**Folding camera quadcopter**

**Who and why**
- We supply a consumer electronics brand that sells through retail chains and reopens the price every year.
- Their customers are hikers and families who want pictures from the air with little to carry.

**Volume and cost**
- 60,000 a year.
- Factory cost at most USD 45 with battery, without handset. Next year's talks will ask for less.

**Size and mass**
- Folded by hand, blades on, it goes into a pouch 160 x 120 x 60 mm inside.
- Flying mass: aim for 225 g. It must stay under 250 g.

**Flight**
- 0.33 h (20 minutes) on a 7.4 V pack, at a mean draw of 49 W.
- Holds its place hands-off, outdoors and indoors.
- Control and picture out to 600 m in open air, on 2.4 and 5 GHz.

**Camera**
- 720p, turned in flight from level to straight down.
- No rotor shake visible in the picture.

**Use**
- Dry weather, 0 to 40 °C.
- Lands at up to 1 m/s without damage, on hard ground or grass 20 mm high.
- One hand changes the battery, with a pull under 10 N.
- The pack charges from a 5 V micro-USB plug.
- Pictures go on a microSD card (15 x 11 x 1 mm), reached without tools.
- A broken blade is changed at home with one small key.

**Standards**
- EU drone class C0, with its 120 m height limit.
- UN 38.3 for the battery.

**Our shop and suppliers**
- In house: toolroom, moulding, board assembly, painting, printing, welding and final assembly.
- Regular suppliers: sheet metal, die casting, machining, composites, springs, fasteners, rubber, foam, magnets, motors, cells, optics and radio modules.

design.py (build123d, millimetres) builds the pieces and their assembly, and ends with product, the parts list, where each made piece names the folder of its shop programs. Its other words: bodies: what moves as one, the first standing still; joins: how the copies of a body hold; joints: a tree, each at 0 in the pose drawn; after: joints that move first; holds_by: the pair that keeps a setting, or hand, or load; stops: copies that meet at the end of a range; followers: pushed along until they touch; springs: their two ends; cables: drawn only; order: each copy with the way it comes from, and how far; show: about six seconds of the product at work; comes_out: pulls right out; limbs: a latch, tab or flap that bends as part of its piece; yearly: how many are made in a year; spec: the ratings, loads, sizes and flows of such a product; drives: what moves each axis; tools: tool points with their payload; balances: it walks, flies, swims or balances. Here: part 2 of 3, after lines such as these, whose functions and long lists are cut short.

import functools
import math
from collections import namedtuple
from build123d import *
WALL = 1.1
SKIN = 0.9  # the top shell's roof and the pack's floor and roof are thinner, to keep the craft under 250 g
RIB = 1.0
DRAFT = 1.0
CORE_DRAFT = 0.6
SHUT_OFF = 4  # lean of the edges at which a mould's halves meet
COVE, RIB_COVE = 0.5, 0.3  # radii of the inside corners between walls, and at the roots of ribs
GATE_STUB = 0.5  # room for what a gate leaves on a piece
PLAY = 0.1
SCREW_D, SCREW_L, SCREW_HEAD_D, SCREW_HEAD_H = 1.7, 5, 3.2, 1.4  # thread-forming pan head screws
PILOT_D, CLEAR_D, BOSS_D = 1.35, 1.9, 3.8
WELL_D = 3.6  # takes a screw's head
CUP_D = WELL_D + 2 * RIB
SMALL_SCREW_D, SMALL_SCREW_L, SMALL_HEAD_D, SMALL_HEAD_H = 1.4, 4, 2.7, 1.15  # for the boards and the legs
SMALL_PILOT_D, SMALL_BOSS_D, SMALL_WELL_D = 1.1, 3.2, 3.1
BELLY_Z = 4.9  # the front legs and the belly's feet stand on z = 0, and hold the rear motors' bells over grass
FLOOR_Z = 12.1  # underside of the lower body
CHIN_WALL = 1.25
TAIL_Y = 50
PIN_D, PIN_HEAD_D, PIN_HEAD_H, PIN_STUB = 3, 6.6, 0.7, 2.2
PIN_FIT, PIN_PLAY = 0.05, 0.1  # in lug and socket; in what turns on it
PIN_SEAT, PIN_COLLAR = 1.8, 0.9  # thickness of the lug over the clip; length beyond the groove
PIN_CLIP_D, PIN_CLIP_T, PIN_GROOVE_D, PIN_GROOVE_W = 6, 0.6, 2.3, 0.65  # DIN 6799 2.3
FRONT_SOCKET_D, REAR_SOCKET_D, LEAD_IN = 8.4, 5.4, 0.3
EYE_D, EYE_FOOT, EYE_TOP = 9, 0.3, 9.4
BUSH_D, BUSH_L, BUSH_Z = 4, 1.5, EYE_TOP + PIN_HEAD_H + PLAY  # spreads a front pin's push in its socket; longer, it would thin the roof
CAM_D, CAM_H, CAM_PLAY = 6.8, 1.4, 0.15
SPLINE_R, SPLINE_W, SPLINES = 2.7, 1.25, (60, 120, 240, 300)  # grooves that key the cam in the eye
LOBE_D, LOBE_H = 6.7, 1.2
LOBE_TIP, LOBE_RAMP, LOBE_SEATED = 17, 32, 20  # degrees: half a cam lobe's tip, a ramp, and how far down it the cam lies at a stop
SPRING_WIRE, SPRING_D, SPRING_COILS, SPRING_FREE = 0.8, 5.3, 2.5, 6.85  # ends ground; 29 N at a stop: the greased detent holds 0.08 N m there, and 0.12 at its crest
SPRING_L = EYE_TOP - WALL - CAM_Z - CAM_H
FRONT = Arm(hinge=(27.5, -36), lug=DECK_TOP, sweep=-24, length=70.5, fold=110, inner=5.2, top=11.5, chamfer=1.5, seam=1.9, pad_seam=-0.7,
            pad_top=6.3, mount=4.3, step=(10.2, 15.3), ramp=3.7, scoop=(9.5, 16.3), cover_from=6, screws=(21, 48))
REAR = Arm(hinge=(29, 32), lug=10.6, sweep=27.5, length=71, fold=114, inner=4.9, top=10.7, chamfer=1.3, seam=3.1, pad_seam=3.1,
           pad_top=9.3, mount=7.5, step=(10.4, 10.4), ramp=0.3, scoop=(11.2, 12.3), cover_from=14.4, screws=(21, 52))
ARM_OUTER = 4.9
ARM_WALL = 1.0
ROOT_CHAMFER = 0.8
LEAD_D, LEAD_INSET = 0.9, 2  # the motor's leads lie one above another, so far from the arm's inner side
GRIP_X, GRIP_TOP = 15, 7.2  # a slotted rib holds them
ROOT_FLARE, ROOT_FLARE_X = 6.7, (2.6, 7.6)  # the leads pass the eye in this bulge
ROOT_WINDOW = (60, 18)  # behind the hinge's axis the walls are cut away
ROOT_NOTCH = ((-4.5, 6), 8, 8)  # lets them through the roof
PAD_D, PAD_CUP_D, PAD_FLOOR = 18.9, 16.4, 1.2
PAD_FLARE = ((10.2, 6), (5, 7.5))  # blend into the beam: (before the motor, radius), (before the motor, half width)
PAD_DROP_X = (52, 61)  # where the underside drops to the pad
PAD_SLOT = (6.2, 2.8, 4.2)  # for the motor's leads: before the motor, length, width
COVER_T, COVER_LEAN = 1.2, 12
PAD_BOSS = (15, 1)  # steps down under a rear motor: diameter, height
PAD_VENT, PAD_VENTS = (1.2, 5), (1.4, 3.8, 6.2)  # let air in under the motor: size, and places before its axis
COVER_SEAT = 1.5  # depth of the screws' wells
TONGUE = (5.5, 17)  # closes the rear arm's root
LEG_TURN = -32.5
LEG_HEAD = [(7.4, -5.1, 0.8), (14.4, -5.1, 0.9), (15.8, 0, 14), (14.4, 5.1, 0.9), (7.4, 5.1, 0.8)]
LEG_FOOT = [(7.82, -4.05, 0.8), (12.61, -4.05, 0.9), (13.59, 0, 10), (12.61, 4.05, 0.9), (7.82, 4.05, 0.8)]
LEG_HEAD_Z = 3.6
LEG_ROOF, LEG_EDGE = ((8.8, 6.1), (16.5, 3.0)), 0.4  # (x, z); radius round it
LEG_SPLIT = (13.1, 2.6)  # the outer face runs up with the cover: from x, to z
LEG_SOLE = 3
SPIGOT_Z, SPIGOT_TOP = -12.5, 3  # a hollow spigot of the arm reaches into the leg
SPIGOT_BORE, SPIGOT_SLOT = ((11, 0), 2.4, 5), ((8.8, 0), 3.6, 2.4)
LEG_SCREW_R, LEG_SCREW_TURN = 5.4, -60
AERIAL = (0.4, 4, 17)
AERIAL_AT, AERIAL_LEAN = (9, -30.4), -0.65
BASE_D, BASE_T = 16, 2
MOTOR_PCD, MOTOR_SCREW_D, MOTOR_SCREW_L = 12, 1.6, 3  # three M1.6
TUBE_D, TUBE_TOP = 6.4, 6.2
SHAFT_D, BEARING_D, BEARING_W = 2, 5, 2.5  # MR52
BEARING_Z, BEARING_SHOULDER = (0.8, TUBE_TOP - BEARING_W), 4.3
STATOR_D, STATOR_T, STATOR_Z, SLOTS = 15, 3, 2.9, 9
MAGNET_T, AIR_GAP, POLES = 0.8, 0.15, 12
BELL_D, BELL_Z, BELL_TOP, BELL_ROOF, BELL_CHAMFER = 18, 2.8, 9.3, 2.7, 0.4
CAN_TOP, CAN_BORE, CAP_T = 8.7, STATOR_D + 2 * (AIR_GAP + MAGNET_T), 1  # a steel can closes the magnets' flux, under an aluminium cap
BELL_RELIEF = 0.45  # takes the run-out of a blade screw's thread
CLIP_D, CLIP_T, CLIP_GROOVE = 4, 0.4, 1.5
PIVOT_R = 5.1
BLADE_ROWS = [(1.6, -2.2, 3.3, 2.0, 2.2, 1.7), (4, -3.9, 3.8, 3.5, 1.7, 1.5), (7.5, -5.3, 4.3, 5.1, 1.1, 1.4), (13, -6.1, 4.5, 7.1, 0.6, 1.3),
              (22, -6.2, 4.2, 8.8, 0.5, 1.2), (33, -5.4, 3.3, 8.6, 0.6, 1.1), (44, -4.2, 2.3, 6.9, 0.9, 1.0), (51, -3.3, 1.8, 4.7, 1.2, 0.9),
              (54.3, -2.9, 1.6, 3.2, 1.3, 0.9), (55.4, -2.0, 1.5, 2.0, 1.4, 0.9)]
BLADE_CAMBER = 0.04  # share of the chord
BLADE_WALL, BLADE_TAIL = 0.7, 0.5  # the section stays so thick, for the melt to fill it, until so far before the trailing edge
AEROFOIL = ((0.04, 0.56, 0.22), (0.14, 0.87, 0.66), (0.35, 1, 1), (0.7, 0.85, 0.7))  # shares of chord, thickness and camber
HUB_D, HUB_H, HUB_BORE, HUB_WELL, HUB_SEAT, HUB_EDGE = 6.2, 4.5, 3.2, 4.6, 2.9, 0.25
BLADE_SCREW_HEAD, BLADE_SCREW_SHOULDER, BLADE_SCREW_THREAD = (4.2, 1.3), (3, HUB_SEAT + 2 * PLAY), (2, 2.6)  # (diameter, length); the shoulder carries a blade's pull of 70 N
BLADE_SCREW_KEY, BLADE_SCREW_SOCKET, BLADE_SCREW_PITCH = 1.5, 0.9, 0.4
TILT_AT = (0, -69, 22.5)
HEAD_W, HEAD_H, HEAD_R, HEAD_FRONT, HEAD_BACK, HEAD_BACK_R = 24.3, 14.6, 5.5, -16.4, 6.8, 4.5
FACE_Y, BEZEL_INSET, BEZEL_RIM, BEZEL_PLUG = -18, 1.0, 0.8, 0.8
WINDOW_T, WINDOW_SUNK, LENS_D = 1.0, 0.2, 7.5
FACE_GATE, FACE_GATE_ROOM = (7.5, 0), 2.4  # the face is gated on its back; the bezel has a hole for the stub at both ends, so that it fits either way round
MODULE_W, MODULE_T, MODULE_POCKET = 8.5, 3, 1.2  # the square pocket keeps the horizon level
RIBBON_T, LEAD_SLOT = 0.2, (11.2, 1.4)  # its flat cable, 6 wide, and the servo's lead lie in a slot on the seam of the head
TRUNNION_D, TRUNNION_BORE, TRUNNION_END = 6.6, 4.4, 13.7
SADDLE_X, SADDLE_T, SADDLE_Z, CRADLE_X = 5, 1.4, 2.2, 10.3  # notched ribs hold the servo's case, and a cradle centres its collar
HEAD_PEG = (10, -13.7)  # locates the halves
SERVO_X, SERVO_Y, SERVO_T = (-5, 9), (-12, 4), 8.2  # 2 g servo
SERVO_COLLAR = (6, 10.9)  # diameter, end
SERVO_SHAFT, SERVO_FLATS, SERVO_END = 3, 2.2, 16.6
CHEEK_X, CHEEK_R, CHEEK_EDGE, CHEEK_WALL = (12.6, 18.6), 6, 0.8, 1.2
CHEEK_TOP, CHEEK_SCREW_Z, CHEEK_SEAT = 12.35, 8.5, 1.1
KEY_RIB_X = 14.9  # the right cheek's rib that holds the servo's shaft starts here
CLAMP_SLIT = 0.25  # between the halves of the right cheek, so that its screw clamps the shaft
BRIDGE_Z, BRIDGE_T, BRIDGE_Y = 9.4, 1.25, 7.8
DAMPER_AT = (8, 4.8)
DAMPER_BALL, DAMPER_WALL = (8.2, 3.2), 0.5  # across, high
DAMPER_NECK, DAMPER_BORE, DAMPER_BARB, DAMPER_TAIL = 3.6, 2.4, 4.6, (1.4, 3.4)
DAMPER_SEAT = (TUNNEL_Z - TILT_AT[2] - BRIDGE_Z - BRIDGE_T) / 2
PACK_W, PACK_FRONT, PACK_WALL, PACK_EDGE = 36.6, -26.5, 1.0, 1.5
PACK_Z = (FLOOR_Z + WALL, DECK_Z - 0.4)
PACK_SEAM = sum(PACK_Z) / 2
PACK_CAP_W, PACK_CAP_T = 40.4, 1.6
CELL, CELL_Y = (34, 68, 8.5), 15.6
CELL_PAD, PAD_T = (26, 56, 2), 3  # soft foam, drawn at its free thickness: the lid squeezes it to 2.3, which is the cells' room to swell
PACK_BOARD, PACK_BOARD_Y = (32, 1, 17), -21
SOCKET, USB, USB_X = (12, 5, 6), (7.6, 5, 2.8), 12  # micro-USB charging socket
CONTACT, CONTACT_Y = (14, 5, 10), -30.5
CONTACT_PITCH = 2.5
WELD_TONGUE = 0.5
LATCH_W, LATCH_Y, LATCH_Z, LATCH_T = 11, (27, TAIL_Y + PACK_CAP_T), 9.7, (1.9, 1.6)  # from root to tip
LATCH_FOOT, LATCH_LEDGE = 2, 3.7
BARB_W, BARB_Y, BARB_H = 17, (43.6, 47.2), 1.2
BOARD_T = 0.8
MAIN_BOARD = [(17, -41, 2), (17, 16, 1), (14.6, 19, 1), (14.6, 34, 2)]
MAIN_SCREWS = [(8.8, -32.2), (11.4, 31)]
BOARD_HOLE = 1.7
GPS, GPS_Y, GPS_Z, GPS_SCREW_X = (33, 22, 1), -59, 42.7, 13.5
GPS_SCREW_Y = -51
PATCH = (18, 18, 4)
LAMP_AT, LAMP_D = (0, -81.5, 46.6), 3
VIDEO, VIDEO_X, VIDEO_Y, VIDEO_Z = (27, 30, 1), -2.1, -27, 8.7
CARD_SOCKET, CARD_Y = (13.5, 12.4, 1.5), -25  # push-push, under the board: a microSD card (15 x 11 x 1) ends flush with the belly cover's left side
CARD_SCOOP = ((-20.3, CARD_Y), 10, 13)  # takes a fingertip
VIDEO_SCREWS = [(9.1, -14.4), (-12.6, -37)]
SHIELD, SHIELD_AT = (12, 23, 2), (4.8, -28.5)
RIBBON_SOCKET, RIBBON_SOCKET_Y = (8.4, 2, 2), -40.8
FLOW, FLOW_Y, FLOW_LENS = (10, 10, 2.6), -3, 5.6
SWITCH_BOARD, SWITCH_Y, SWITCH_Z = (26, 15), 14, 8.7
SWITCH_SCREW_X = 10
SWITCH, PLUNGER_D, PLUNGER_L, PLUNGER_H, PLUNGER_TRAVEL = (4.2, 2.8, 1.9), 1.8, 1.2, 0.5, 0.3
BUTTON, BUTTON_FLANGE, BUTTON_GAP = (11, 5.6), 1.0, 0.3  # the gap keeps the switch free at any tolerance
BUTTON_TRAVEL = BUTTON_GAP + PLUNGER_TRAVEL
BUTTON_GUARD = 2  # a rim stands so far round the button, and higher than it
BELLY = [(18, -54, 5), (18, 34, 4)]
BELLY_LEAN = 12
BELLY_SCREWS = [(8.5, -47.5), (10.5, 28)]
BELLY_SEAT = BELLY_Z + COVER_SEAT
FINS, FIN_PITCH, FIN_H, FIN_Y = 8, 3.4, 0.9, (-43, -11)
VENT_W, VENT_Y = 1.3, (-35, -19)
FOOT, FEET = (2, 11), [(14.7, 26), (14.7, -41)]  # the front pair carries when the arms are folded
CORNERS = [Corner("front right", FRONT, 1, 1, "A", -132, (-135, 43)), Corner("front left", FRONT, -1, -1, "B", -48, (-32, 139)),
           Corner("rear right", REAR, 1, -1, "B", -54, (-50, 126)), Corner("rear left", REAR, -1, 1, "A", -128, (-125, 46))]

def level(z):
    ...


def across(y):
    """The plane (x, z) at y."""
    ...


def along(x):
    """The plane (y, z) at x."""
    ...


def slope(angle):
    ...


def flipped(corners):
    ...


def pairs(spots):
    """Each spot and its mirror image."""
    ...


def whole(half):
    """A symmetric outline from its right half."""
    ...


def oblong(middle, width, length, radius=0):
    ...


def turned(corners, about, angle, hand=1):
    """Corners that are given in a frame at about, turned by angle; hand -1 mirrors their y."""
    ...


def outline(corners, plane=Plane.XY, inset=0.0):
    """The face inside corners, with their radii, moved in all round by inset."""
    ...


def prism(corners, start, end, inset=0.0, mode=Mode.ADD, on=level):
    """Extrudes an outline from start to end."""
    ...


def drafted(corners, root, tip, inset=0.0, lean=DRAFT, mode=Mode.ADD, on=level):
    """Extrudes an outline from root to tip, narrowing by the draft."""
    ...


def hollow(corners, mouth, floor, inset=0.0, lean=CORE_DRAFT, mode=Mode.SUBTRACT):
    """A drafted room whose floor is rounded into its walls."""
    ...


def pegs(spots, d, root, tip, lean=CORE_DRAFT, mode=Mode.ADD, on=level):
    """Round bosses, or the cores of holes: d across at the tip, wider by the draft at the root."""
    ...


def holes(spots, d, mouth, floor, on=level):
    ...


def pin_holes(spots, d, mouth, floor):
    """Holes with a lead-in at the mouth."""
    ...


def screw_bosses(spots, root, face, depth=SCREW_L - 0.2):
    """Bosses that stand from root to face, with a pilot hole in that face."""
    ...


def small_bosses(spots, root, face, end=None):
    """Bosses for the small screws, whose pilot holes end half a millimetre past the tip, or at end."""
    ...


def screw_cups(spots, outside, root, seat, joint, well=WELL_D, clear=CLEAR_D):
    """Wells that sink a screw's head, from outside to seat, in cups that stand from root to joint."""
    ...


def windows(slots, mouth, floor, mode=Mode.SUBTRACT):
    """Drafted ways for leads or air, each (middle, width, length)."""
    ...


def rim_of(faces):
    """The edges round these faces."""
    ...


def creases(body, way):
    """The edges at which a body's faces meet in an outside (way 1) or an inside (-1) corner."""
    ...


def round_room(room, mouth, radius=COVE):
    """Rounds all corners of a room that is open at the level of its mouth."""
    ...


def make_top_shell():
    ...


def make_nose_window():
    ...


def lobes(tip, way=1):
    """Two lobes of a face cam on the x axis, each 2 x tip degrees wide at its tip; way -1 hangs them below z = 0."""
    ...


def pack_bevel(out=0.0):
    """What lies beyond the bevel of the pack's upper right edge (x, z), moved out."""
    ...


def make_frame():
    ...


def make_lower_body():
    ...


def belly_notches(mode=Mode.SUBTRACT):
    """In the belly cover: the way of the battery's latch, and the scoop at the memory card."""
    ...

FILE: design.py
def make_belly_cover():
    inside = BELLY_Z + WALL
    with BuildPart() as cover:
        drafted(whole(BELLY), FLOOR_Z, BELLY_Z, lean=BELLY_LEAN)
        fillet(cover.edges().group_by(Axis.Z)[0], 1.5)
        hollow(whole(BELLY), FLOOR_Z, inside, WALL + 0.05, BELLY_LEAN)
        with BuildSketch(level(BELLY_Z)):
            with Locations((0, sum(FIN_Y) / 2)):
                with GridLocations(FIN_PITCH, 0, FINS, 1):
                    SlotOverall(FIN_Y[1] - FIN_Y[0], 1.3, rotation=90)
        extrude(amount=-FIN_H, taper=5)
        with BuildSketch(level(BELLY_Z)):
            with Locations(*[(0, y) for y in VENT_Y]):
                with GridLocations(FIN_PITCH, 0, FINS - 1, 1):
                    SlotOverall(12, VENT_W, rotation=90)
        extrude(amount=WALL, mode=Mode.SUBTRACT)
        for middle in pairs(FEET):
            drafted(oblong(middle, *FOOT, 0.8), BELLY_Z + 0.6, 0, lean=3)
        sill_x = CARD_SCOOP[0][0] + CARD_SCOOP[1] / 2
        drafted(oblong((sill_x, CARD_Y), 2 * RIB, CARD_SCOOP[2] + 2 * RIB), inside - 0.3, VIDEO_Z - CARD_SOCKET[2] - 0.2)
        belly_notches()
        guard = oblong((0, SWITCH_Y), *BUTTON, 2.6)
        drafted(guard, BELLY_Z, BELLY_Z - FIN_H, -BUTTON_GUARD - 1.3, 10)
        drafted(guard, BELLY_Z - FIN_H, BELLY_Z, -BUTTON_GUARD - 0.2, 10, Mode.SUBTRACT)
        screw_cups(pairs(BELLY_SCREWS), BELLY_Z, inside, BELLY_SEAT, BELLY_SEAT + RIB)
        pegs([(0, FLOW_Y)], FLOW_LENS + 0.4, BELLY_Z, inside, 30, Mode.SUBTRACT)
        prism(oblong((0, SWITCH_Y), *BUTTON, 2.6), BELLY_Z, inside, -0.2, Mode.SUBTRACT)
    return cover.part


def make_power_button():
    """Clear, so that the tail lamp shines through it; z = 0 is the inside of the belly cover."""
    with BuildPart() as button:
        drafted(oblong((0, 0), *BUTTON, 2.6), 0, -WALL - BUTTON_TRAVEL)
        drafted(oblong((0, 0), *BUTTON, 2.6), 0, RIB, -BUTTON_FLANGE)
        prism(oblong((0, 0), *SWITCH[:2], 0.3), RIB, SWITCH_Z - SWITCH[2] - BUTTON_GAP - BELLY_Z - WALL, -0.6, Mode.SUBTRACT)
    return button.part


# ---- Arms
def beam_section(arm, wall=0.0):
    """Across the beam (y, z), or with a wall across its channel."""
    knee, top, cut = arm.top - arm.chamfer - 0.4 * wall, arm.top - wall, arm.chamfer - 0.6 * wall
    lean = (knee - arm.pad_seam) * slope(DRAFT)
    outer, inner = wall - ARM_OUTER, arm.inner - wall
    return [(outer, arm.pad_seam), (inner, arm.pad_seam), (inner - lean, knee, 0.8), (inner - lean - cut, top, 0.8), (outer + lean + cut, top, 0.8), (outer + lean, knee, 0.8)]


def arm_plan(arm, start):
    """The beam from start, with its blend into the motor pad."""
    (before, radius), (reach, half) = PAD_FLARE
    return [(start, -ARM_OUTER), (arm.length - before, -ARM_OUTER, radius), (arm.length - reach, -half),
            (arm.length - reach, half), (arm.length - before + (arm.inner - ARM_OUTER), arm.inner, radius), (start, arm.inner)]


def seam_profile(arm, drop=0.0):
    """All that lies under the seam of arm and cover (x, z), lowered by drop."""
    ramp = [(PAD_DROP_X[0], arm.seam - drop), (PAD_DROP_X[1], arm.pad_seam - drop)] if arm.seam != arm.pad_seam else []
    return [(-40, -60), (-40, arm.seam - drop), *ramp, (110, arm.pad_seam - drop), (110, -60)]


@functools.cache
def beam(arm, wall=0.0):
    """The beam between the step at its root and the scoop round the motor, or with a wall its channel."""
    skew = (arm.step[1] - arm.step[0]) / (ARM_OUTER + arm.inner)

    def before_step(z):
        x = arm.step[0] + skew * ARM_OUTER + wall + arm.ramp * (z - EYE_TOP) / (arm.top - EYE_TOP)
        return outline([(-20, -10), (x - 10 * skew, -10), (x + 10 * skew, 10), (-20, 10)], level(z - wall))

    (foot, brow), rise = arm.scoop, arm.top - arm.pad_top
    with BuildPart() as bar:
        prism(beam_section(arm, wall), ROOT_FLARE_X[1], arm.length - PAD_D / 2 + 2.5, on=along)
        loft([before_step(EYE_TOP - ROOT_CHAMFER), before_step(arm.top + 1)], ruled=True, mode=Mode.SUBTRACT)
        with BuildSketch(Plane.XZ):
            with Locations((arm.length, -1.3 * wall)):
                Polygon((0, arm.pad_top), (foot, arm.pad_top), (2 * brow - foot, arm.top + rise), (0, arm.top + rise), align=None)
        revolve(axis=Axis((arm.length, 0, 0), (0, 0, 1)), mode=Mode.SUBTRACT)
        if wall:
            holes([(arm.length, 0)], PAD_CUP_D + 2.4 * wall, arm.top, arm.mount - PAD_FLOOR * wall)
    return bar.part


def on_leg(corners):
    return turned(corners, (FRONT.length, 0), LEG_TURN)


def leg_side(y):
    """The plane (outward, z) at y beside the leg's middle."""
    origin, outward, beside = (Vector(p) for p in on_leg([(0, y), (1, y), (0, y - 1)]))
    return Plane(origin, x_dir=outward - origin, z_dir=beside - origin)


def leg_head():
    """The leg's head beside the motor pad, under its sloping roof."""
    (x0, z0), (x1, z1) = LEG_ROOF
    with BuildPart(mode=Mode.PRIVATE) as head:
        drafted(on_leg(LEG_HEAD), FRONT.pad_seam, z0, 0.1)
        prism([(0, z0), (x0, z0), (x1, z1), (x1 + 5, z1), (x1 + 5, 20), (0, 20)], -8, 8, mode=Mode.SUBTRACT, on=leg_side)
        fillet(rim_of(f for f in head.faces() if f.normal_at().Z > 0.5), LEG_EDGE)
        holes([(FRONT.length, 0)], PAD_CUP_D + 1, 20, FRONT.mount - PAD_FLOOR)
    add(head.part)


def leg_spigot():
    """Takes a knock on the leg into the arm; the aerial's lead lies in its slot."""
    with BuildPart(mode=Mode.PRIVATE) as spigot:
        add(leg_body(ARM_WALL + PLAY))
        prism(oblong((FRONT.length, 0), 40, 40), SPIGOT_Z, SPIGOT_TOP, mode=Mode.INTERSECT)
    add(spigot.part)
    for core in (SPIGOT_BORE, SPIGOT_SLOT):
        drafted(on_leg(oblong(*core, 0.4)), SPIGOT_Z, SPIGOT_TOP - 0.4, lean=CORE_DRAFT, mode=Mode.SUBTRACT)


def leg_screw():
    return turned([(LEG_SCREW_R, 0)], (FRONT.length, 0), LEG_SCREW_TURN)


def leg_tongue(grow=0.0, mode=Mode.ADD):
    """Where the leg's outer face runs up with the cover."""
    x, z = LEG_SPLIT
    drafted(on_leg([(x, -8), (20, -8), (20, 8), (x, 8)]), z + grow, FRONT.pad_seam - 1, -grow, -SHUT_OFF, mode)


def cam_outline(play=0.0):
    """The detent cam with its four grooves, or with play its splined pocket."""
    with BuildSketch(mode=Mode.PRIVATE) as keyed:
        Circle((CAM_D + play) / 2)
        for angle in SPLINES:
            with PolarLocations(SPLINE_R + play / 2 + 1, 1, angle):
                Rectangle(2, SPLINE_W - play, mode=Mode.SUBTRACT)
    return keyed.sketch.face()


def splined(play, root, tip, mode=Mode.ADD):
    loft([level(root) * cam_outline(play), level(tip) * cam_outline(play - 2 * (tip - root) * slope(CORE_DRAFT))], ruled=True, mode=mode)


def motor_screws(arm):
    return [turned([(MOTOR_PCD / 2, 0)], (arm.length, 0), angle)[0] for angle in (0, 120, 240)]


def cover_screws(arm):
    return [(x, (arm.inner - ARM_OUTER) / 2) for x in arm.screws]


def root_room(arm, wall):
    """The channel round the eye."""
    near, far = ROOT_FLARE_X
    end, outer = arm.step[1] + arm.ramp + 2, wall - ARM_OUTER
    return [(-2, outer + 1.4), (near, outer + 1.4, COVE), (near + 1.4, outer, 1), (end, outer), (end, arm.inner - wall), (far, arm.inner - wall, 10), (near, ROOT_FLARE - wall, 5), (-2, ROOT_FLARE - wall)]


def root_window(arm, top, mode=Mode.SUBTRACT):
    """Opens the channel at the back, so that the leads pass into the body."""
    drafted(oblong((-ROOT_WINDOW[0] / 2, 0), *ROOT_WINDOW), arm.pad_seam, top, (arm.pad_seam - EYE_TOP) * slope(SHUT_OFF), SHUT_OFF, mode)


def arm_ribs(arm):
    """A cross: from the eye to the first boss, and from wall to wall."""
    w = (RIB + 0.1) / 2
    half = [(EYE_D / 2 - 0.5, w, 0.4), (GRIP_X - w, w, COVE), (GRIP_X - w, ROOT_FLARE), (GRIP_X + w, ROOT_FLARE), (GRIP_X + w, w, COVE), (arm.screws[0], w, 0.4)]
    return [*half, *((x, -y, *radius) for x, y, *radius in half[::-1])]


def arm_room(arm, rib_foot):
    """The room in an arm from the eye to the motor's pad, rounded into its roof and its ribs."""
    roof = EYE_TOP - WALL
    with BuildPart() as room:
        add(beam(arm, ARM_WALL))
        extrude(outline(root_room(arm, ARM_WALL), level(arm.pad_seam)), roof - arm.pad_seam, dir=(0, 0, 1), taper=DRAFT)
        fillet([e for e in creases(room, -1) if abs(e.center().Z - roof) < PLAY], COVE - PLAY)
        fillet([e for e in creases(room, 1) if e.center().Z > roof - PLAY and e.center().X > -1], COVE)
        drafted(arm_ribs(arm), arm.top, rib_foot, lean=CORE_DRAFT, mode=Mode.SUBTRACT)
        fillet([e for e in creases(room, 1) if e.center().Z > rib_foot + PLAY and 0 < e.center().X < arm.screws[0] + PLAY], RIB_COVE)
    return room.part


@functools.cache
def arm_moulding(arm):
    """A channel that is open below, from the eye to the motor's pad."""
    near, far = ROOT_FLARE_X
    motor, floor = [(arm.length, 0)], arm.mount - PAD_FLOOR
    root = [(-ARM_OUTER, -ARM_OUTER, 4.8), (arm.step[1] + 2, -ARM_OUTER), (arm.step[1] + 2, arm.inner), (far, arm.inner, 10), (near, ROOT_FLARE, 6), (-ARM_OUTER, ROOT_FLARE, 4.8)]
    joint, lead_y = arm.seam - COVER_T + COVER_SEAT + RIB, arm.inner - LEAD_INSET
    with BuildPart() as part:
        drafted(root, arm.pad_seam, EYE_TOP)
        chamfer(part.edges().group_by(Axis.Z)[-1].sort_by(Axis.X)[:-1], ROOT_CHAMFER)
        add(beam(arm))
        drafted(arm_plan(arm, arm.length - 14), arm.pad_seam, arm.pad_top)
        pegs(motor, PAD_D - 2 * (arm.pad_top - arm.pad_seam) * slope(DRAFT), arm.pad_seam, arm.pad_top, DRAFT)
        if arm is FRONT:
            leg_head()
            leg_tongue(PLAY, Mode.SUBTRACT)
        # Hollow: the channel, with a slot in its rib that grips the leads, the root and the pad, and the cup in which the motor stands
        add(arm_room(arm, joint + PLAY), mode=Mode.SUBTRACT)
        drafted(oblong((GRIP_X, lead_y), 3, LEAD_D), joint, GRIP_TOP, lean=CORE_DRAFT, mode=Mode.SUBTRACT)
        root_window(arm, EYE_TOP - WALL)
        pegs(motor, PAD_D - 2.4 * ARM_WALL, arm.pad_seam, floor, DRAFT, Mode.SUBTRACT)
        pegs(motor, PAD_CUP_D, arm.pad_top + 1, arm.mount, DRAFT, Mode.SUBTRACT)
        prism(seam_profile(arm), -20, 20, mode=Mode.SUBTRACT, on=across)
        holes(motor_screws(arm), MOTOR_SCREW_D + 0.2, arm.mount, floor)
        holes(motor, BEARING_D, arm.mount, floor)
        windows([((arm.length - PAD_SLOT[0], 0), *PAD_SLOT[1:])], arm.mount, floor)
        screw_bosses(cover_screws(arm), arm.top - ARM_WALL / 2, joint)
        if arm is FRONT:
            leg_spigot()
            small_bosses(leg_screw(), floor, arm.pad_seam - COVER_T + COVER_SEAT + RIB, arm.mount)
        # Eye, with the pocket of the detent, which is round at its mouth to clear the lug's lobes
        if arm is REAR:
            prism(oblong(*ROOT_NOTCH), EYE_TOP - WALL - 0.5, EYE_TOP, mode=Mode.SUBTRACT)
            pegs([(0, 0)], EYE_D - 1.2, EYE_TOP - WALL, EYE_TOP, 28)
        pegs([(0, 0)], EYE_D, EYE_TOP - WALL, EYE_FOOT)
        splined(CAM_PLAY + 0.02, LOBE_H, EYE_TOP - WALL, Mode.SUBTRACT)
        pegs([(0, 0)], CAM_D + CAM_PLAY + PLAY, EYE_FOOT, LOBE_H + PLAY, 3, Mode.SUBTRACT)
        holes([(0, 0)], PIN_D + PIN_PLAY, EYE_TOP - WALL, EYE_TOP)
    return part.part


@functools.cache
def leg_body(wall=0.0):
    foot = -FRONT.lug
    with BuildPart() as leg:
        loft([outline(on_leg(LEG_HEAD), level(LEG_HEAD_Z), wall), outline(on_leg(LEG_FOOT), level(foot + LEG_SOLE * wall), wall)], ruled=True)
        if not wall:
            fillet(leg.edges().group_by(Axis.Z)[0], 0.5)
    return leg.part


@functools.cache
def cover_moulding(arm):
    """Closes an arm from below; a front arm's cover carries the hollow leg."""
    motor, under, pad_under = [(arm.length, 0)], arm.seam - COVER_T, arm.pad_seam - COVER_T
    with BuildPart() as part:
        pegs(motor, PAD_D - 2 * COVER_T * slope(COVER_LEAN), arm.pad_seam, pad_under, COVER_LEAN)
        if arm is FRONT:
            prism(arm_plan(arm, arm.cover_from), pad_under, arm.seam, 0.05)
            prism(seam_profile(arm), -20, 20, mode=Mode.INTERSECT, on=across)
            prism(seam_profile(arm, COVER_T), -20, 20, mode=Mode.SUBTRACT, on=across)
            with BuildPart(mode=Mode.PRIVATE) as leg:
                prism(seam_profile(arm), -30, 30, on=across)
                leg_tongue()
                add(leg_body(), mode=Mode.INTERSECT)
            add(leg.part)
            add(leg_body(ARM_WALL), mode=Mode.SUBTRACT)
            screw_cups(leg_screw(), pad_under, arm.pad_seam, pad_under + COVER_SEAT, pad_under + COVER_SEAT + RIB, SMALL_WELL_D, BOARD_HOLE)
        else:
            drafted(arm_plan(arm, arm.cover_from), arm.seam, under, lean=COVER_LEAN)
            prism(oblong((sum(TONGUE) / 2, 0), TONGUE[1] - TONGUE[0], 2 * (ARM_OUTER - ARM_WALL - PLAY)), arm.seam, arm.seam + RIB)
            pegs(motor, PAD_BOSS[0] - PAD_BOSS[1], pad_under, pad_under - PAD_BOSS[1], 27)
            pegs(motor, PAD_BOSS[0] - 3.6, arm.pad_seam, arm.pad_seam - PAD_BOSS[1], 27, Mode.SUBTRACT)
        screw_cups(cover_screws(arm), under, arm.seam, under + COVER_SEAT, under + COVER_SEAT + RIB)
        windows([((arm.length - before, 0), *PAD_VENT) for before in PAD_VENTS], pad_under - PAD_BOSS[1] * (arm is REAR), arm.pad_seam)
        # Two pegs locate it in the pad
        pegs([(arm.length, y * (PAD_D / 2 - 1.2 * ARM_WALL - 0.8)) for y in (1, -1)], 1.4, arm.pad_seam, arm.pad_seam + 1.2, 3)
    return part.part


def mirrored(piece):
    with BuildPart() as other:
        add(piece)
        mirror(about=Plane.XZ, mode=Mode.REPLACE)
    return other.part


def make_front_right_arm():
    return arm_moulding(FRONT)


def make_front_left_arm():
    return mirrored(arm_moulding(FRONT))

def make_rear_left_arm():
    return arm_moulding(REAR)


def make_rear_right_arm():
    return mirrored(arm_moulding(REAR))


def make_right_leg():
    return cover_moulding(FRONT)


def make_left_leg():
    return mirrored(cover_moulding(FRONT))


def make_rear_arm_cover():
    return cover_moulding(REAR)


def make_detent_cam():
    with BuildPart() as cam:
        splined(0, 0, CAM_H)
        drafted(oblong((0, CAM_D / 2), CAM_D / 2, 2 * GATE_STUB), 0, CAM_H, lean=-CORE_DRAFT, mode=Mode.SUBTRACT)  # a flat sinks the gate
        add(lobes(LOBE_TIP, -1))
        holes([(0, 0)], PIN_D + PIN_PLAY, CAM_H, -LOBE_H)
    return cam.part


def hinge_pin_profile():
    """Half section (r, z) before the groove is cut; z = 0 is the face of the lug."""
    r, head_r, end, flange = PIN_D / 2, PIN_HEAD_D / 2, -PIN_SEAT - PIN_CLIP_T - PIN_COLLAR, EYE_TOP + PIN_HEAD_H
    top = flange + PIN_STUB
    return [(0, end), (r - LEAD_IN, end), (r, end + LEAD_IN), (r, EYE_TOP), (head_r, EYE_TOP), (head_r, flange), (r, flange), (r, top - LEAD_IN), (r - LEAD_IN, top), (0, top)]


def make_hinge_pin():
    with BuildPart() as pin:
        with BuildSketch(Plane.XZ):
            Polygon(*hinge_pin_profile(), align=None)
            with Locations((PIN_GROOVE_D / 2, -PIN_SEAT - PIN_CLIP_T)):
                Rectangle(PIN_D, PIN_GROOVE_W, align=Align.MIN, mode=Mode.SUBTRACT)
        revolve(axis=Axis.Z)
    return pin.part


def make_pin_bush():
    """Lines a front pin's socket in the top shell; z = 0 is its mouth."""
    with BuildPart() as bush:
        pegs([(0, 0)], BUSH_D, 0, BUSH_L, 0)
        pin_holes([(0, 0)], PIN_D + PIN_FIT, 0, BUSH_L)
    return bush.part


def make_detent_spring():
    with BuildPart() as spring:
        with BuildSketch():
            Circle(SPRING_D / 2)
            Circle(SPRING_D / 2 - SPRING_WIRE, mode=Mode.SUBTRACT)
        extrude(amount=SPRING_L)
    return spring.part


# ---- Blades
def blade_line(row, side):
    """Points (y, z) from the nose to the trailing edge: the upper face (side 1), the lower (-1) or the camber line (0)."""
    _, y0, z0, y1, z1, thick = row
    tail = BLADE_TAIL / (y1 - y0)
    stations = [(0, 0, 0), *AEROFOIL, (1 - tail, BLADE_WALL / thick, 2.6 * tail), (1, 0, 0)]
    return [(y0 + (y1 - y0) * t, z0 + (z1 - z0) * t + camber * BLADE_CAMBER * (y1 - y0) + side * thick * share / 2) for t, share, camber in stations]


def blade_section(row):
    """One curve round the nose, closed by the tapering tail."""
    (*upper, edge), (*lower, _) = blade_line(row, 1), blade_line(row, -1)
    run = [math.sqrt(t) for t, _, _ in AEROFOIL] + [0.97]
    skin = Edge.make_spline(upper[::-1] + lower[1:], parameters=[*(1 - u for u in run[::-1]), 1, *(1 + u for u in run)])
    return along(row[0]) * Face(Wire([skin, Edge.make_spline([lower[-1], edge, upper[-1]], parameters=[0, 1, 2])]))


@functools.cache
def make_blade_a():
    """Turns clockwise, seen from above."""
    with BuildPart() as blade:
        loft([blade_section(row) for row in BLADE_ROWS])
        pegs([(0, 0)], HUB_D, HUB_SEAT, HUB_H)
        fillet(blade.faces().filter_by(Plane.XY).sort_by(Axis.Z)[-1].edges(), HUB_EDGE)
        pegs([(0, 0)], HUB_D + 2 * (HUB_H - 2 * HUB_SEAT) * slope(CORE_DRAFT), HUB_SEAT, 0)
        pegs([(0, 0)], HUB_WELL, HUB_H, HUB_SEAT, mode=Mode.SUBTRACT)
        holes([(0, 0)], HUB_BORE, HUB_SEAT, 0)
    return blade.part


def make_blade_b():
    return mirrored(make_blade_a())


def blade_screw_profile(thread_d=BLADE_SCREW_THREAD[0]):
    """Half section (r, z); z = 0 is the shoulder that bottoms on the bell."""
    (head_d, head_h), (shoulder_d, shoulder_h), length = BLADE_SCREW_HEAD, BLADE_SCREW_SHOULDER, BLADE_SCREW_THREAD[1]
    top = shoulder_h + head_h
    return [(0, -length), (thread_d / 2 - 0.2, -length), (thread_d / 2, 0.2 - length), (thread_d / 2, 0), (shoulder_d / 2, 0), (shoulder_d / 2, shoulder_h),
            (head_d / 2, shoulder_h), (head_d / 2, top - 0.3), (head_d / 2 - 0.3, top), (0, top)]


def make_blade_screw():
    with BuildPart() as screw:
        with BuildSketch(Plane.XZ):
            Polygon(*blade_screw_profile(), align=None)
        revolve(axis=Axis.Z)
        with BuildSketch(level(BLADE_SCREW_SHOULDER[1] + BLADE_SCREW_HEAD[1])):
            RegularPolygon(BLADE_SCREW_KEY / 2, 6, major_radius=False)
        extrude(amount=-BLADE_SCREW_SOCKET, mode=Mode.SUBTRACT)
    return screw.part


# ---- Camera
HEAD = oblong((0, 0), HEAD_W, HEAD_H, HEAD_R)


def head_body(wall=0.0):
    with BuildPart() as head:
        prism(HEAD, HEAD_FRONT - wall, HEAD_BACK - wall, wall, on=across)
        fillet(head.edges().group_by(Axis.Y)[-1], HEAD_BACK_R - wall)
    return head.part


def head_draft():
    """Keeps what lies above the seam, with draft on the front."""
    drafted(whole([(HEAD_W, HEAD_FRONT), (HEAD_W, 2 * HEAD_BACK)]), 0, HEAD_H, lean=CORE_DRAFT, mode=Mode.INTERSECT)


def lead_slot(mode=Mode.SUBTRACT):
    prism(oblong((0, HEAD_BACK), LEAD_SLOT[0], 4), 0, LEAD_SLOT[1] / 2, mode=mode)


def make_camera_shell():
    """The upper half of the head; turned over, it is the lower half."""
    front, back = SERVO_Y[0] - PLAY, SERVO_Y[1] + PLAY
    with BuildPart() as posts:
        for side in (list, flipped):
            drafted(side(oblong((SADDLE_X, (front - SADDLE_T + HEAD_BACK) / 2), SADDLE_T, HEAD_BACK - front + SADDLE_T)), HEAD_H / 2, SADDLE_Z, lean=CORE_DRAFT)
        drafted(whole([(HEAD_W, front), (HEAD_W, back)]), SADDLE_Z, SERVO_T / 2, mode=Mode.SUBTRACT)
        for side in (list, flipped):
            drafted(side(oblong((CRADLE_X + 2, 0), 4, SERVO_COLLAR[0] + 2.4)), HEAD_H / 2, 0, -0.05, CORE_DRAFT)
        holes([(0, 0)], SERVO_COLLAR[0] + PLAY, -SERVO_COLLAR[1] - PLAY, SERVO_COLLAR[1] + PLAY, along)
        pegs(pairs([HEAD_PEG]), 3.3, HEAD_H / 2, 0)
        add(head_body(WALL / 2), mode=Mode.INTERSECT)
    with BuildPart() as shell:
        add(head_body())
        pegs([(0, 0)], TRUNNION_D, -TRUNNION_END, TRUNNION_END, 0, on=along)
        add(head_body(WALL), mode=Mode.SUBTRACT)
        head_draft()
        add(posts.part)
        holes([(0, 0)], TRUNNION_BORE, -TRUNNION_END, TRUNNION_END, along)
        lead_slot()
        pegs([HEAD_PEG], 1.1, 0, -1.2, 0)
        holes(flipped([HEAD_PEG]), 1.1 + 2 * PLAY, 0, 2.5)
    return shell.part


def make_camera_bezel():
    seat, pocket = HEAD_FRONT + BEZEL_PLUG, oblong((0, 0), MODULE_W + PLAY, MODULE_W + PLAY, 0.3)
    with BuildPart() as bezel:
        loft([outline(HEAD, across(HEAD_FRONT)), outline(HEAD, across(FACE_Y), BEZEL_INSET)], ruled=True)
        drafted(HEAD, HEAD_FRONT, seat, WALL + PLAY, on=across)
        drafted(pocket, seat, seat + MODULE_POCKET, -RIB, on=across)
        drafted(pocket, seat + MODULE_POCKET, seat, -MODULE_POCKET * slope(DRAFT), mode=Mode.SUBTRACT, on=across)
        prism(HEAD, FACE_Y, FACE_Y + WINDOW_SUNK + WINDOW_T, BEZEL_INSET + BEZEL_RIM, Mode.SUBTRACT, across)
        holes([(0, 0)], LENS_D + 2 * PLAY, FACE_Y, 0, across)
        holes(pairs([FACE_GATE]), FACE_GATE_ROOM, FACE_Y, 0, across)
    return bezel.part


def make_camera_face():
    with BuildPart() as face:
        drafted(HEAD, FACE_Y + WINDOW_SUNK, FACE_Y + WINDOW_SUNK + WINDOW_T, BEZEL_INSET + BEZEL_RIM + PLAY, on=across)
        holes([(0, 0)], LENS_D + 2 * PLAY, FACE_Y, 0, across)
    return face.part


def cheek(way, wall=0.0):
    """The front (way -1) or back (1) half of the right cheek, or with a wall its room."""
    top = CHEEK_TOP if not wall else CHEEK_SCREW_Z - CUP_D / 2
    with BuildPart() as half:
        with BuildSketch(along(CHEEK_X[0])):
            Circle(CHEEK_R - wall)
            with Locations((0, top / 2)):
                Rectangle(2 * (CHEEK_R - wall), top)
        extrude(amount=CHEEK_X[1] - CHEEK_X[0])
        drafted(oblong((sum(CHEEK_X) / 2, top - 15), CHEEK_X[1] - CHEEK_X[0] - 2 * wall, 30), 0, way * (CHEEK_R + 1), lean=CORE_DRAFT, mode=Mode.INTERSECT, on=across)
        if not wall:
            outer = half.faces().sort_by(Axis.X)[-1]
            fillet([e for e in outer.edges() if abs(e.center().Y) > 0.1 and e.center().Z < top - 1], CHEEK_EDGE)
    return half.part


def clamp_slit(mode=Mode.ADD):
    prism([(CHEEK_X[0] - 1, -CHEEK_R - 1), (CHEEK_X[1] + 1, -CHEEK_R - 1), (CHEEK_X[1] + 1, CHEEK_TOP - BRIDGE_T), (CHEEK_X[0] - 1, CHEEK_TOP - BRIDGE_T)], 0, -CLAMP_SLIT, mode=mode, on=across)


def yoke_half(way):
    spots = pairs([(sum(CHEEK_X) / 2, CHEEK_SCREW_Z)])
    with BuildPart() as yoke:
        add([cheek(way), cheek(way).mirror(Plane.YZ)])
        drafted(oblong((0, BRIDGE_Z + BRIDGE_T / 2), 2 * CHEEK_X[0] + 1, BRIDGE_T), 0, way * BRIDGE_Y, lean=CORE_DRAFT, on=across)
        holes(pairs([(DAMPER_AT[0], way * DAMPER_AT[1])]), DAMPER_NECK, BRIDGE_Z - 1, BRIDGE_Z + 2)
        add([cheek(way, CHEEK_WALL), cheek(way, CHEEK_WALL).mirror(Plane.YZ)], mode=Mode.SUBTRACT)
        holes([(0, 0)], TRUNNION_D + 0.25, -TRUNNION_END - 0.3, TRUNNION_END + 0.3, along)
        # The halves of the right cheek clamp the flats of the servo's shaft
        drafted(oblong(((KEY_RIB_X + CHEEK_X[1] - 0.5) / 2, 0), CHEEK_X[1] - 0.5 - KEY_RIB_X, 5), way * (CHEEK_R - RIB / 2 - 0.2), 0, lean=CORE_DRAFT, on=across)
        prism(oblong((0, 0), SERVO_FLATS, SERVO_SHAFT + 2 * PLAY), KEY_RIB_X - 1, SERVO_END + 0.2, mode=Mode.SUBTRACT, on=along)
        if way < 0:
            clamp_slit(Mode.SUBTRACT)
            pegs(spots, WELL_D, -CHEEK_R, -CHEEK_SEAT, mode=Mode.SUBTRACT, on=across)
            holes(spots, CLEAR_D, -CHEEK_SEAT, 0, across)
        else:
            holes(spots, PILOT_D, 0, CHEEK_R - RIB, across)
    return yoke.part


def make_yoke_front():
    return yoke_half(-1)


def make_yoke_back():
    return yoke_half(1)


def damper_room(grow=0.0):
    """Half section (r, z) of the damper's hollow, which is open below."""
    (across_ball, high), bore, top = DAMPER_BALL, DAMPER_BORE / 2 + grow, DAMPER_SEAT + CHIN_WALL
    r, z = across_ball / 2 - DAMPER_WALL + grow, high / 2 - DAMPER_WALL + grow
    return [(0, -top - 30), (bore, -top - 30), (bore, -z, 0.3), (r, -z, z), (r, z, z), (bore, z, 0.3), (bore, top - 0.3 + grow), (0, top + 0.3 + grow)]


def make_damper():
    """The open lower end folds into the yoke's hole; the upper is pulled through the frame by its tail. z = 0 is the ball's middle."""
    (r, z), (tail_d, tail_l), top = (size / 2 for size in DAMPER_BALL), DAMPER_TAIL, DAMPER_SEAT + CHIN_WALL
    neck, barb = DAMPER_NECK / 2, DAMPER_BARB / 2
    end = [(r, z, z), (r - z, z), (r - z, DAMPER_SEAT), (neck, DAMPER_SEAT), (neck, top), (barb, top), (barb, top + 0.4)]
    tail = [(tail_d / 2, top + 1.3), (tail_d / 2, top + tail_l, 0.3), (0, top + tail_l)]
    with BuildPart() as damper:
        with BuildSketch(Plane.XZ):
            add(outline([*end, *tail, (0, -top - 1.1), (neck - PLAY, -top - 1.1), *[(c[0], -c[1], *c[2:]) for c in end[::-1]]]))
            add(outline(damper_room()), mode=Mode.SUBTRACT)
        revolve(axis=Axis.Z)
    return damper.part


# ---- Battery
def pack_latch():
    """The tongue under the pack, with its foot, its finger ledge and its two barbs."""
    (root, tip), (thick, thin), (ramp, face) = LATCH_Y, LATCH_T, BARB_Y
    tongue = [(root - LATCH_FOOT, PACK_Z[0]), (root - LATCH_FOOT + PLAY, LATCH_Z, 1), (tip - 2.4, LATCH_Z, 1), (tip - 1.3, LATCH_Z - LATCH_LEDGE, 0.4), (tip - PLAY, LATCH_Z - LATCH_LEDGE, 0.4),
              (tip, LATCH_Z + thin), (root, LATCH_Z + thick, 0.6), (root, PACK_Z[0])]
    barb = [(ramp, LATCH_Z + thin - PLAY), (ramp, LATCH_Z), (ramp + 0.4, LATCH_Z), (face - 0.5, LATCH_Z - BARB_H), (face, LATCH_Z - BARB_H), (face, LATCH_Z + thin - PLAY)]
    prism(tongue, -LATCH_W / 2, LATCH_W / 2, on=along)
    for x in (1, -1):
        prism(barb, x * LATCH_W / 2, x * BARB_W / 2, on=along)


def pack_half(way):
    """The upper (way 1) or lower (-1) half of the case."""
    end, plan = PACK_Z[way > 0], whole([(PACK_W / 2, PACK_FRONT, 2), (PACK_W / 2, TAIL_Y + 1)])
    inner = end - way * SKIN
    with BuildPart() as room:
        drafted(whole([(PACK_W / 2, PACK_FRONT, 2), (PACK_W / 2, TAIL_Y + PACK_WALL + 0.3)]), PACK_SEAM, inner, PACK_WALL, CORE_DRAFT)
        for side in (list, flipped):
            prism(side(pack_bevel(-PACK_WALL)), PACK_FRONT, TAIL_Y + 1, mode=Mode.SUBTRACT, on=across)
        round_room(room, PACK_SEAM)
        # Slotted ribs carry the protection board
        for side in (list, flipped):
            drafted(side(oblong((PACK_W / 2 - 2, PACK_BOARD_Y), 3, 3.4)), inner, PACK_SEAM + way * 4, lean=CORE_DRAFT, mode=Mode.SUBTRACT)
    with BuildPart() as case:
        drafted(plan, PACK_SEAM, end, lean=CORE_DRAFT)
        fillet(case.faces().sort_by(Axis.Z)[-(way > 0)].edges().sort_by(Axis.Y)[:-1], PACK_EDGE)
        for side in (list, flipped):
            prism(side(pack_bevel()), PACK_FRONT, TAIL_Y + 1, mode=Mode.SUBTRACT, on=across)
        drafted(oblong((0, TAIL_Y + PACK_CAP_T / 2), PACK_CAP_W, PACK_CAP_T, 0.6), PACK_SEAM, end, lean=CORE_DRAFT)
        add(room.part, mode=Mode.SUBTRACT)
        drafted(oblong((0, PACK_BOARD_Y), PACK_BOARD[0] + 0.3, PACK_BOARD[1] + 0.2), PACK_SEAM, PACK_SEAM + way * PACK_BOARD[2] / 2, lean=CORE_DRAFT, mode=Mode.SUBTRACT)
        # Notches in the front wall show the board's sockets
        for x, (width, _, height) in ((0, SOCKET), (USB_X, USB)):
            drafted(oblong((x, PACK_FRONT), width + 0.3, 4), PACK_SEAM, PACK_SEAM + way * (height / 2 + PLAY), mode=Mode.SUBTRACT)
        if way < 0:
            pack_latch()
        # A tongue along each side wall locates the halves for ultrasonic welding; its energy director is drawn as melted
        for x in (1, -1):
            tongue = oblong((x * (PACK_W / 2 - PACK_WALL + WELD_TONGUE / 2), CELL_Y), WELD_TONGUE, CELL[1] - 6)
            if way < 0:
                prism(tongue, PACK_SEAM, PACK_SEAM + WELD_TONGUE)
            else:
                prism(tongue, PACK_SEAM, PACK_SEAM + WELD_TONGUE + PLAY, -PLAY / 2, Mode.SUBTRACT)
    return case.part


def make_battery_case():
    return pack_half(-1)


def make_battery_lid():
    return pack_half(1)


# ---- Boards
def make_main_board():
    with BuildPart() as board:
        prism(whole(MAIN_BOARD), 0, BOARD_T)
        holes(pairs(MAIN_SCREWS), BOARD_HOLE, BOARD_T, 0)
    return board.part


def make_switch_board():
    with BuildPart() as board:
        prism(oblong((0, 0), *SWITCH_BOARD, 2), 0, BOARD_T)
        holes(pairs([(SWITCH_SCREW_X, 0)]), BOARD_HOLE, BOARD_T, 0)
    return board.part


def make_motor_base():
    with BuildPart() as base:
        pegs([(0, 0)], BASE_D, 0, BASE_T, 0)
        pegs([(0, 0)], TUBE_D, 0, TUBE_TOP, 0)
        holes([(0, 0)], BEARING_SHOULDER, 0, TUBE_TOP)
        holes([(0, 0)], BEARING_D, 0, BEARING_Z[0] + BEARING_W)
        holes([(0, 0)], BEARING_D, TUBE_TOP, BEARING_Z[1])
        holes([(x - FRONT.length, y) for x, y in motor_screws(FRONT)], MOTOR_SCREW_D, 0, BASE_T)
        prism(oblong((-BASE_D / 2, 0), 7, PAD_SLOT[2], 1), 0, BASE_T, mode=Mode.SUBTRACT)
    return base.part


def make_motor_stator():
    """A stack of laminations with nine teeth."""
    with BuildPart() as stator:
        with BuildSketch(level(STATOR_Z)):
            Circle(STATOR_D / 2)
            Circle(STATOR_D / 2 - 0.7, mode=Mode.SUBTRACT)
            with PolarLocations(STATOR_D / 2, SLOTS, 180 / SLOTS):
                Rectangle(2, 1.1, mode=Mode.SUBTRACT)
            with PolarLocations(STATOR_D / 3, SLOTS):
                Rectangle(4, 1.3)
            Circle(TUBE_D / 2 + 0.7)
            Circle(TUBE_D / 2, mode=Mode.SUBTRACT)
        extrude(amount=STATOR_T)
    return stator.part


def make_motor_windings():
    """Nine coils, joined under the stator by the star point."""
    with BuildPart() as windings:
        with BuildSketch(along(TUBE_D / 2 + 0.9), mode=Mode.PRIVATE) as turns:
            with Locations((0, STATOR_Z + STATOR_T / 2)):
                RectangleRounded(2.6, STATOR_T + 1, 0.7)
                Rectangle(1.3, STATOR_T, mode=Mode.SUBTRACT)
        coil = extrude(turns.sketch, 2.4, mode=Mode.PRIVATE)
        with PolarLocations(0, SLOTS):
            add(coil)
        with BuildSketch(level(STATOR_Z - 0.7)):
            Circle(STATOR_D / 2 - 1.1)
            Circle(STATOR_D / 2 - 2.6, mode=Mode.SUBTRACT)
        extrude(amount=0.4)
    return windings.part


def make_motor_bearing():
    with BuildPart() as bearing:
        pegs([(0, 0)], BEARING_D, 0, BEARING_W, 0)
        holes([(0, 0)], SHAFT_D + 0.04, 0, BEARING_W)
        with BuildSketch(level(0), level(BEARING_W - 0.2)):  # the shields lie a little below the rings
            Circle(BEARING_D / 2 - 0.4)
            Circle(SHAFT_D / 2 + 0.4, mode=Mode.SUBTRACT)
        extrude(amount=0.2, mode=Mode.SUBTRACT)
    return bearing.part


def make_motor_bell():
    """The cap, with a spigot for the can, a hub for the shaft and a boss for each blade screw."""
    roof, bosses, spots = BELL_TOP - CAP_T, BELL_TOP - BELL_ROOF, pairs([(PIVOT_R, 0)])
    with BuildPart() as bell:
        pegs([(0, 0)], BELL_D, CAN_TOP, BELL_TOP, 0)
        chamfer(bell.edges().group_by(Axis.Z)[-1], BELL_CHAMFER)
        pegs([(0, 0)], CAN_BORE, CAN_TOP, roof - 1, 0)
        holes([(0, 0)], CAN_BORE - 1.4, roof - 1, roof)
        pegs([(0, 0), *spots], 3.8, roof, bosses, 0)
        pegs([(0, 0)], SHAFT_D + 0.8, bosses, TUBE_TOP + 0.05, 0)
        holes([(0, 0)], SHAFT_D, TUBE_TOP, CAN_TOP)
        holes(spots, BLADE_SCREW_THREAD[0], BELL_TOP, bosses)
        holes(spots, BLADE_SCREW_THREAD[0] + PLAY, BELL_TOP, BELL_TOP - BELL_RELIEF)
    return bell.part


def make_motor_can():
    with BuildPart() as can:
        pegs([(0, 0)], BELL_D, BELL_Z, CAN_TOP, 0)
        holes([(0, 0)], CAN_BORE, BELL_Z, CAN_TOP)
    return can.part


def make_motor_shaft():
    """Hardened and ground, with a groove for the clip."""
    with BuildPart() as shaft:
        pegs([(0, 0)], SHAFT_D, 0, CAN_TOP, 0)
        with BuildSketch(level(0.3)):
            Circle(SHAFT_D)
            Circle(CLIP_GROOVE / 2, mode=Mode.SUBTRACT)
        extrude(amount=CLIP_T + 0.05, mode=Mode.SUBTRACT)
    return shaft.part


def make_motor_magnets():
    """Twelve poles, bonded into the can."""
    inner = STATOR_D / 2 + AIR_GAP
    with BuildPart() as magnets:
        with BuildSketch(level(STATOR_Z)):
            Circle(inner + MAGNET_T)
            Circle(inner, mode=Mode.SUBTRACT)
            with PolarLocations(inner, POLES):
                Rectangle(1.2, 0.7, mode=Mode.SUBTRACT)
        extrude(amount=STATOR_T)
    return magnets.part


def e_clip(d, groove, thick, mouth, z=0.0):
    with BuildPart() as clip:
        with BuildSketch(level(z)):
            Circle(d / 2)
            Circle(groove / 2, mode=Mode.SUBTRACT)
            with Locations((d / 2, 0)):
                Rectangle(d, mouth, mode=Mode.SUBTRACT)
        extrude(amount=thick)
    return clip.part


def make_motor_clip():
    return e_clip(CLIP_D, CLIP_GROOVE, CLIP_T, 1.2, 0.32)


# ---- Bought: screws and clips
def pan_head_screw(d, length, head_d, head_h, point, point_d):
    with BuildPart() as screw:
        with BuildSketch(Plane.XZ):
            add(outline([(0, -length), (point_d / 2, -length), (d / 2, point - length), (d / 2, 0), (head_d / 2, 0), (head_d / 2, head_h, 0.6), (0, head_h)]))
        revolve(axis=Axis.Z)
        with BuildSketch(level(head_h)):
            Rectangle(d, 0.4)
            Rectangle(0.4, d)
        extrude(amount=-head_h / 2, mode=Mode.SUBTRACT)
    return screw.part


def make_shell_screw():
    return pan_head_screw(SCREW_D, SCREW_L, SCREW_HEAD_D, SCREW_HEAD_H, 1.36, 0.3)


def make_small_screw():
    return pan_head_screw(SMALL_SCREW_D, SMALL_SCREW_L, SMALL_HEAD_D, SMALL_HEAD_H, 1.12, 0.3)


def make_motor_screw():
    return pan_head_screw(MOTOR_SCREW_D, MOTOR_SCREW_L, 3.2, 1.3, 0.2, 1.2)


def make_hinge_clip():
    return e_clip(PIN_CLIP_D, PIN_GROOVE_D, PIN_CLIP_T, 1.94)


# ---- Bought: camera, servo, cells and modules
def make_servo_case():
    with BuildPart() as case:
        prism(oblong((sum(SERVO_Y) / 2, 0), SERVO_Y[1] - SERVO_Y[0], SERVO_T, 0.6), *SERVO_X, on=along)
        pegs([(0, 0)], SERVO_COLLAR[0], SERVO_X[1], SERVO_COLLAR[1], 0, on=along)
        pegs([(-4.4, 0)], 4, SERVO_X[1], SERVO_X[1] + 1.2, 0, on=along)  # over the last gear
        holes([(0, 0)], SERVO_SHAFT + PLAY, SERVO_COLLAR[1], SERVO_X[1] - 2, along)
    return case.part


def make_servo_output():
    with BuildPart() as shaft:
        pegs([(0, 0)], SERVO_SHAFT, SERVO_X[1] - 1.95, SERVO_END, 0, on=along)
        for side in (1, -1):
            prism(oblong((side * (SERVO_FLATS + 1) / 2, 0), 1, SERVO_SHAFT), KEY_RIB_X - 0.3, SERVO_END, mode=Mode.SUBTRACT, on=along)
    return shaft.part


def make_camera_module():
    seat = HEAD_FRONT + BEZEL_PLUG
    with BuildPart() as module:
        prism(oblong((0, 0), MODULE_W, MODULE_W, 0.5), seat, seat + MODULE_T, on=across)
        pegs([(0, 0)], LENS_D, seat, FACE_Y + 1, 0, on=across)
    return module.part


def make_camera_lens():
    with BuildPart() as lens:
        with BuildSketch():
            with BuildLine():
                Polyline((0, FACE_Y - 0.2), (0, FACE_Y + 1), (LENS_D / 2, FACE_Y + 1), (LENS_D / 2, FACE_Y + 0.5))
                TangentArc((0, FACE_Y - 0.2), (LENS_D / 2, FACE_Y + 0.5), tangent=(1, 0))
            make_face()
        revolve(axis=Axis.Y)
    return lens.part


def make_cell():
    with BuildPart() as cell:
        prism(oblong((0, CELL[2] / 2), CELL[0], CELL[2], 2), -CELL[1] / 2, CELL[1] / 2, on=across)
    return cell.part


def make_cell_pad():
    with BuildPart() as pad:
        prism(oblong((0, 0), *CELL_PAD), 0, PAD_T)
    return pad.part


def contact_blades():
    return [((k - 1.5) * CONTACT_PITCH, 0) for k in range(4)]


def make_protection_board():
    """With the pack's four-way socket and its micro-USB socket on the front."""
    face = -PACK_BOARD[1] / 2
    with BuildPart() as board:
        prism(oblong((0, 0), PACK_BOARD[0], PACK_BOARD[2], 0.5), face, -face, on=across)
        for x, (width, depth, height) in ((0, SOCKET), (USB_X, USB)):
            prism(oblong((x, 0), width, height, 0.4), face, face - depth, on=across)
        prism(oblong((USB_X, 0), 6.9, 1.85, 0.3), face - USB[1], face - 1, mode=Mode.SUBTRACT, on=across)
        for spot in contact_blades():
            prism(oblong(spot, 0.6, 4), face - SOCKET[1], face - 0.5, mode=Mode.SUBTRACT, on=across)
        for x in (-10, -4, 4, 10):  # switching transistors and the charger
            prism(oblong((x, 5.6), 3.3, 3.3), face, face - 1, on=across)
    return board.part


def make_battery_contact():
    with BuildPart() as block:
        prism(oblong((0, 0), CONTACT[0], CONTACT[2], 0.4), -CONTACT[1] / 2, CONTACT[1] / 2, on=across)
        for spot in contact_blades():
            prism(oblong(spot, 0.6, 3.6), CONTACT[1] / 2, CONTACT[1] / 2 + 5.4, on=across)
    return block.part


def make_gps_module():
    with BuildPart() as module:
        prism(oblong((0, 0), *GPS[:2], 2), 0, GPS[2])
        prism(oblong((0, 0), 10, 12.2), 0, -2)  # the receiver's can
        holes(pairs([(GPS_SCREW_X, GPS_SCREW_Y - GPS_Y)]), BOARD_HOLE, GPS[2], 0)
    return module.part


def make_gps_patch():
    with BuildPart() as patch:
        prism(oblong((0, 0), *PATCH[:2], 2), 0, PATCH[2])
        pegs([(0, 1.5)], 2, PATCH[2], PATCH[2] + 0.5, 20)
    return patch.part


def make_video_module():
    card = (CARD_Y - VIDEO_Y, -CARD_SOCKET[2] / 2)
    with BuildPart() as module:
        prism(oblong((0, 0), *VIDEO[:2], 1.5), 0, VIDEO[2])
        holes([(x - VIDEO_X, y - VIDEO_Y) for x, y in VIDEO_SCREWS], BOARD_HOLE, VIDEO[2], 0)
        prism(oblong(card, *CARD_SOCKET[1:]), -VIDEO[0] / 2, CARD_SOCKET[0] - VIDEO[0] / 2, on=along)
        prism(oblong(card, 11.2, 1), -VIDEO[0] / 2, CARD_SOCKET[0] - VIDEO[0] / 2 - 0.3, mode=Mode.SUBTRACT, on=along)
        prism(oblong((-VIDEO_X, RIBBON_SOCKET_Y - VIDEO_Y), *RIBBON_SOCKET[:2]), VIDEO[2], VIDEO[2] + RIBBON_SOCKET[2])
    return module.part


def make_video_shield():
    with BuildPart() as shield:
        prism(oblong((0, 0), *SHIELD[:2], 0.6), 0, -SHIELD[2])
    return shield.part


def make_flow_camera():
    with BuildPart() as camera:
        prism(oblong((0, 0), *FLOW[:2], 0.4), 0, -FLOW[2])
        pegs([(0, 0)], FLOW_LENS, -FLOW[2], BELLY_Z + WALL + PLAY - FLOOR_Z, 0)
    return camera.part


def make_front_lamp():
    with BuildPart() as lamp:
        with BuildSketch(Plane.XZ):
            add(outline([(0, 0), (LAMP_D / 2 + 0.4, 0), (LAMP_D / 2 + 0.4, 1), (LAMP_D / 2, 1), (LAMP_D / 2, 5.2, 1.4), (0, 5.2)]))
        revolve(axis=Axis.Z)
        for x in (1.27, -1.27):
            prism(oblong((x, 0), 0.5, 0.5), 0, -4)
    return lamp.part


def make_aerial():
    with BuildPart() as strip:
        prism(oblong((0, 0), *AERIAL[:2]), 0, AERIAL[2])
    return strip.part


def make_switch_body():
    with BuildPart() as body:
        prism(oblong((0, 0), *SWITCH[:2], 0.3), 0, PLUNGER_H - SWITCH[2])
        holes([(0, 0)], PLUNGER_D + PLAY, -SWITCH[2], PLUNGER_L + PLUNGER_TRAVEL - SWITCH[2])
    return body.part


def make_switch_plunger():
    with BuildPart() as plunger:
        pegs([(0, 0)], PLUNGER_D, PLUNGER_L - SWITCH[2], -SWITCH[2], 0)
    return plunger.part


# ---- Places
def heading(corner):
    return corner.arm.sweep if corner.side > 0 else 180 - corner.arm.sweep


def arm_place(corner):
    """The hinge's axis on the lug's face, with x along the arm."""
    return Location((corner.side * corner.arm.hinge[0], corner.arm.hinge[1], corner.arm.lug), (0, 0, heading(corner)))


def on_arm(corner, x, y, z):
    return (arm_place(corner) * Pos(x, corner.hand * y, z)).position


def motor_place(corner):
    return arm_place(corner) * Pos(corner.arm.length, 0, corner.arm.mount)


def bell_place(corner):
    return Location(motor_place(corner).position, (0, 0, corner.pivots))


def blade_place(corner, k, lift=0.0):
    return Location((bell_place(corner) * Pos((-1) ** k * PIVOT_R, 0, BELL_TOP + lift)).position, (0, 0, corner.blades[k]))


def aerial_place(corner):
    return arm_place(corner) * Pos(FRONT.length, 0) * Rot(0, 0, corner.hand * LEG_TURN) * Location((AERIAL_AT[0], 0, AERIAL_AT[1]), (0, AERIAL_LEAN, 0))


def from_below(x, y, z):
    return Location((x, y, z), (180, 0, 0))


CAMERA = Location(TILT_AT)

if __name__ == "__main__":
    rear_cover, cam, spring, pin, pin_clip = make_rear_arm_cover(), make_detent_cam(), make_detent_spring(), make_hinge_pin(), make_hinge_clip()
    base, stator, windings, bearing = make_motor_base(), make_motor_stator(), make_motor_windings(), make_motor_bearing()
    bell, can, shaft, magnets, clip = make_motor_bell(), make_motor_can(), make_motor_shaft(), make_motor_magnets(), make_motor_clip()
    blade_a, blade_b, blade_screw = make_blade_a(), make_blade_b(), make_blade_screw()
    screw, small_screw, motor_screw = make_shell_screw(), make_small_screw(), make_motor_screw()
    camera_shell, damper, cell, aerial, bush = make_camera_shell(), make_damper(), make_cell(), make_aerial(), make_pin_bush()
    cell_floor = PACK_Z[0] + SKIN
    assembly = Compound(children=[
        Location() * make_frame(),  # Frame-1
        Location() * make_top_shell(),  # Top shell-1

        Location() * make_lower_body(),  # Lower body-1
        Location() * make_belly_cover(),  # Belly cover-1
        Location() * make_nose_window(),  # Nose window-1
        arm_place(CORNERS[0]) * make_front_right_arm(),  # Front right arm-1
        arm_place(CORNERS[1]) * make_front_left_arm(),  # Front left arm-1
        arm_place(CORNERS[2]) * make_rear_right_arm(),  # Rear right arm-1
        arm_place(CORNERS[3]) * make_rear_left_arm(),  # Rear left arm-1
        arm_place(CORNERS[0]) * make_right_leg(),  # Right leg-1
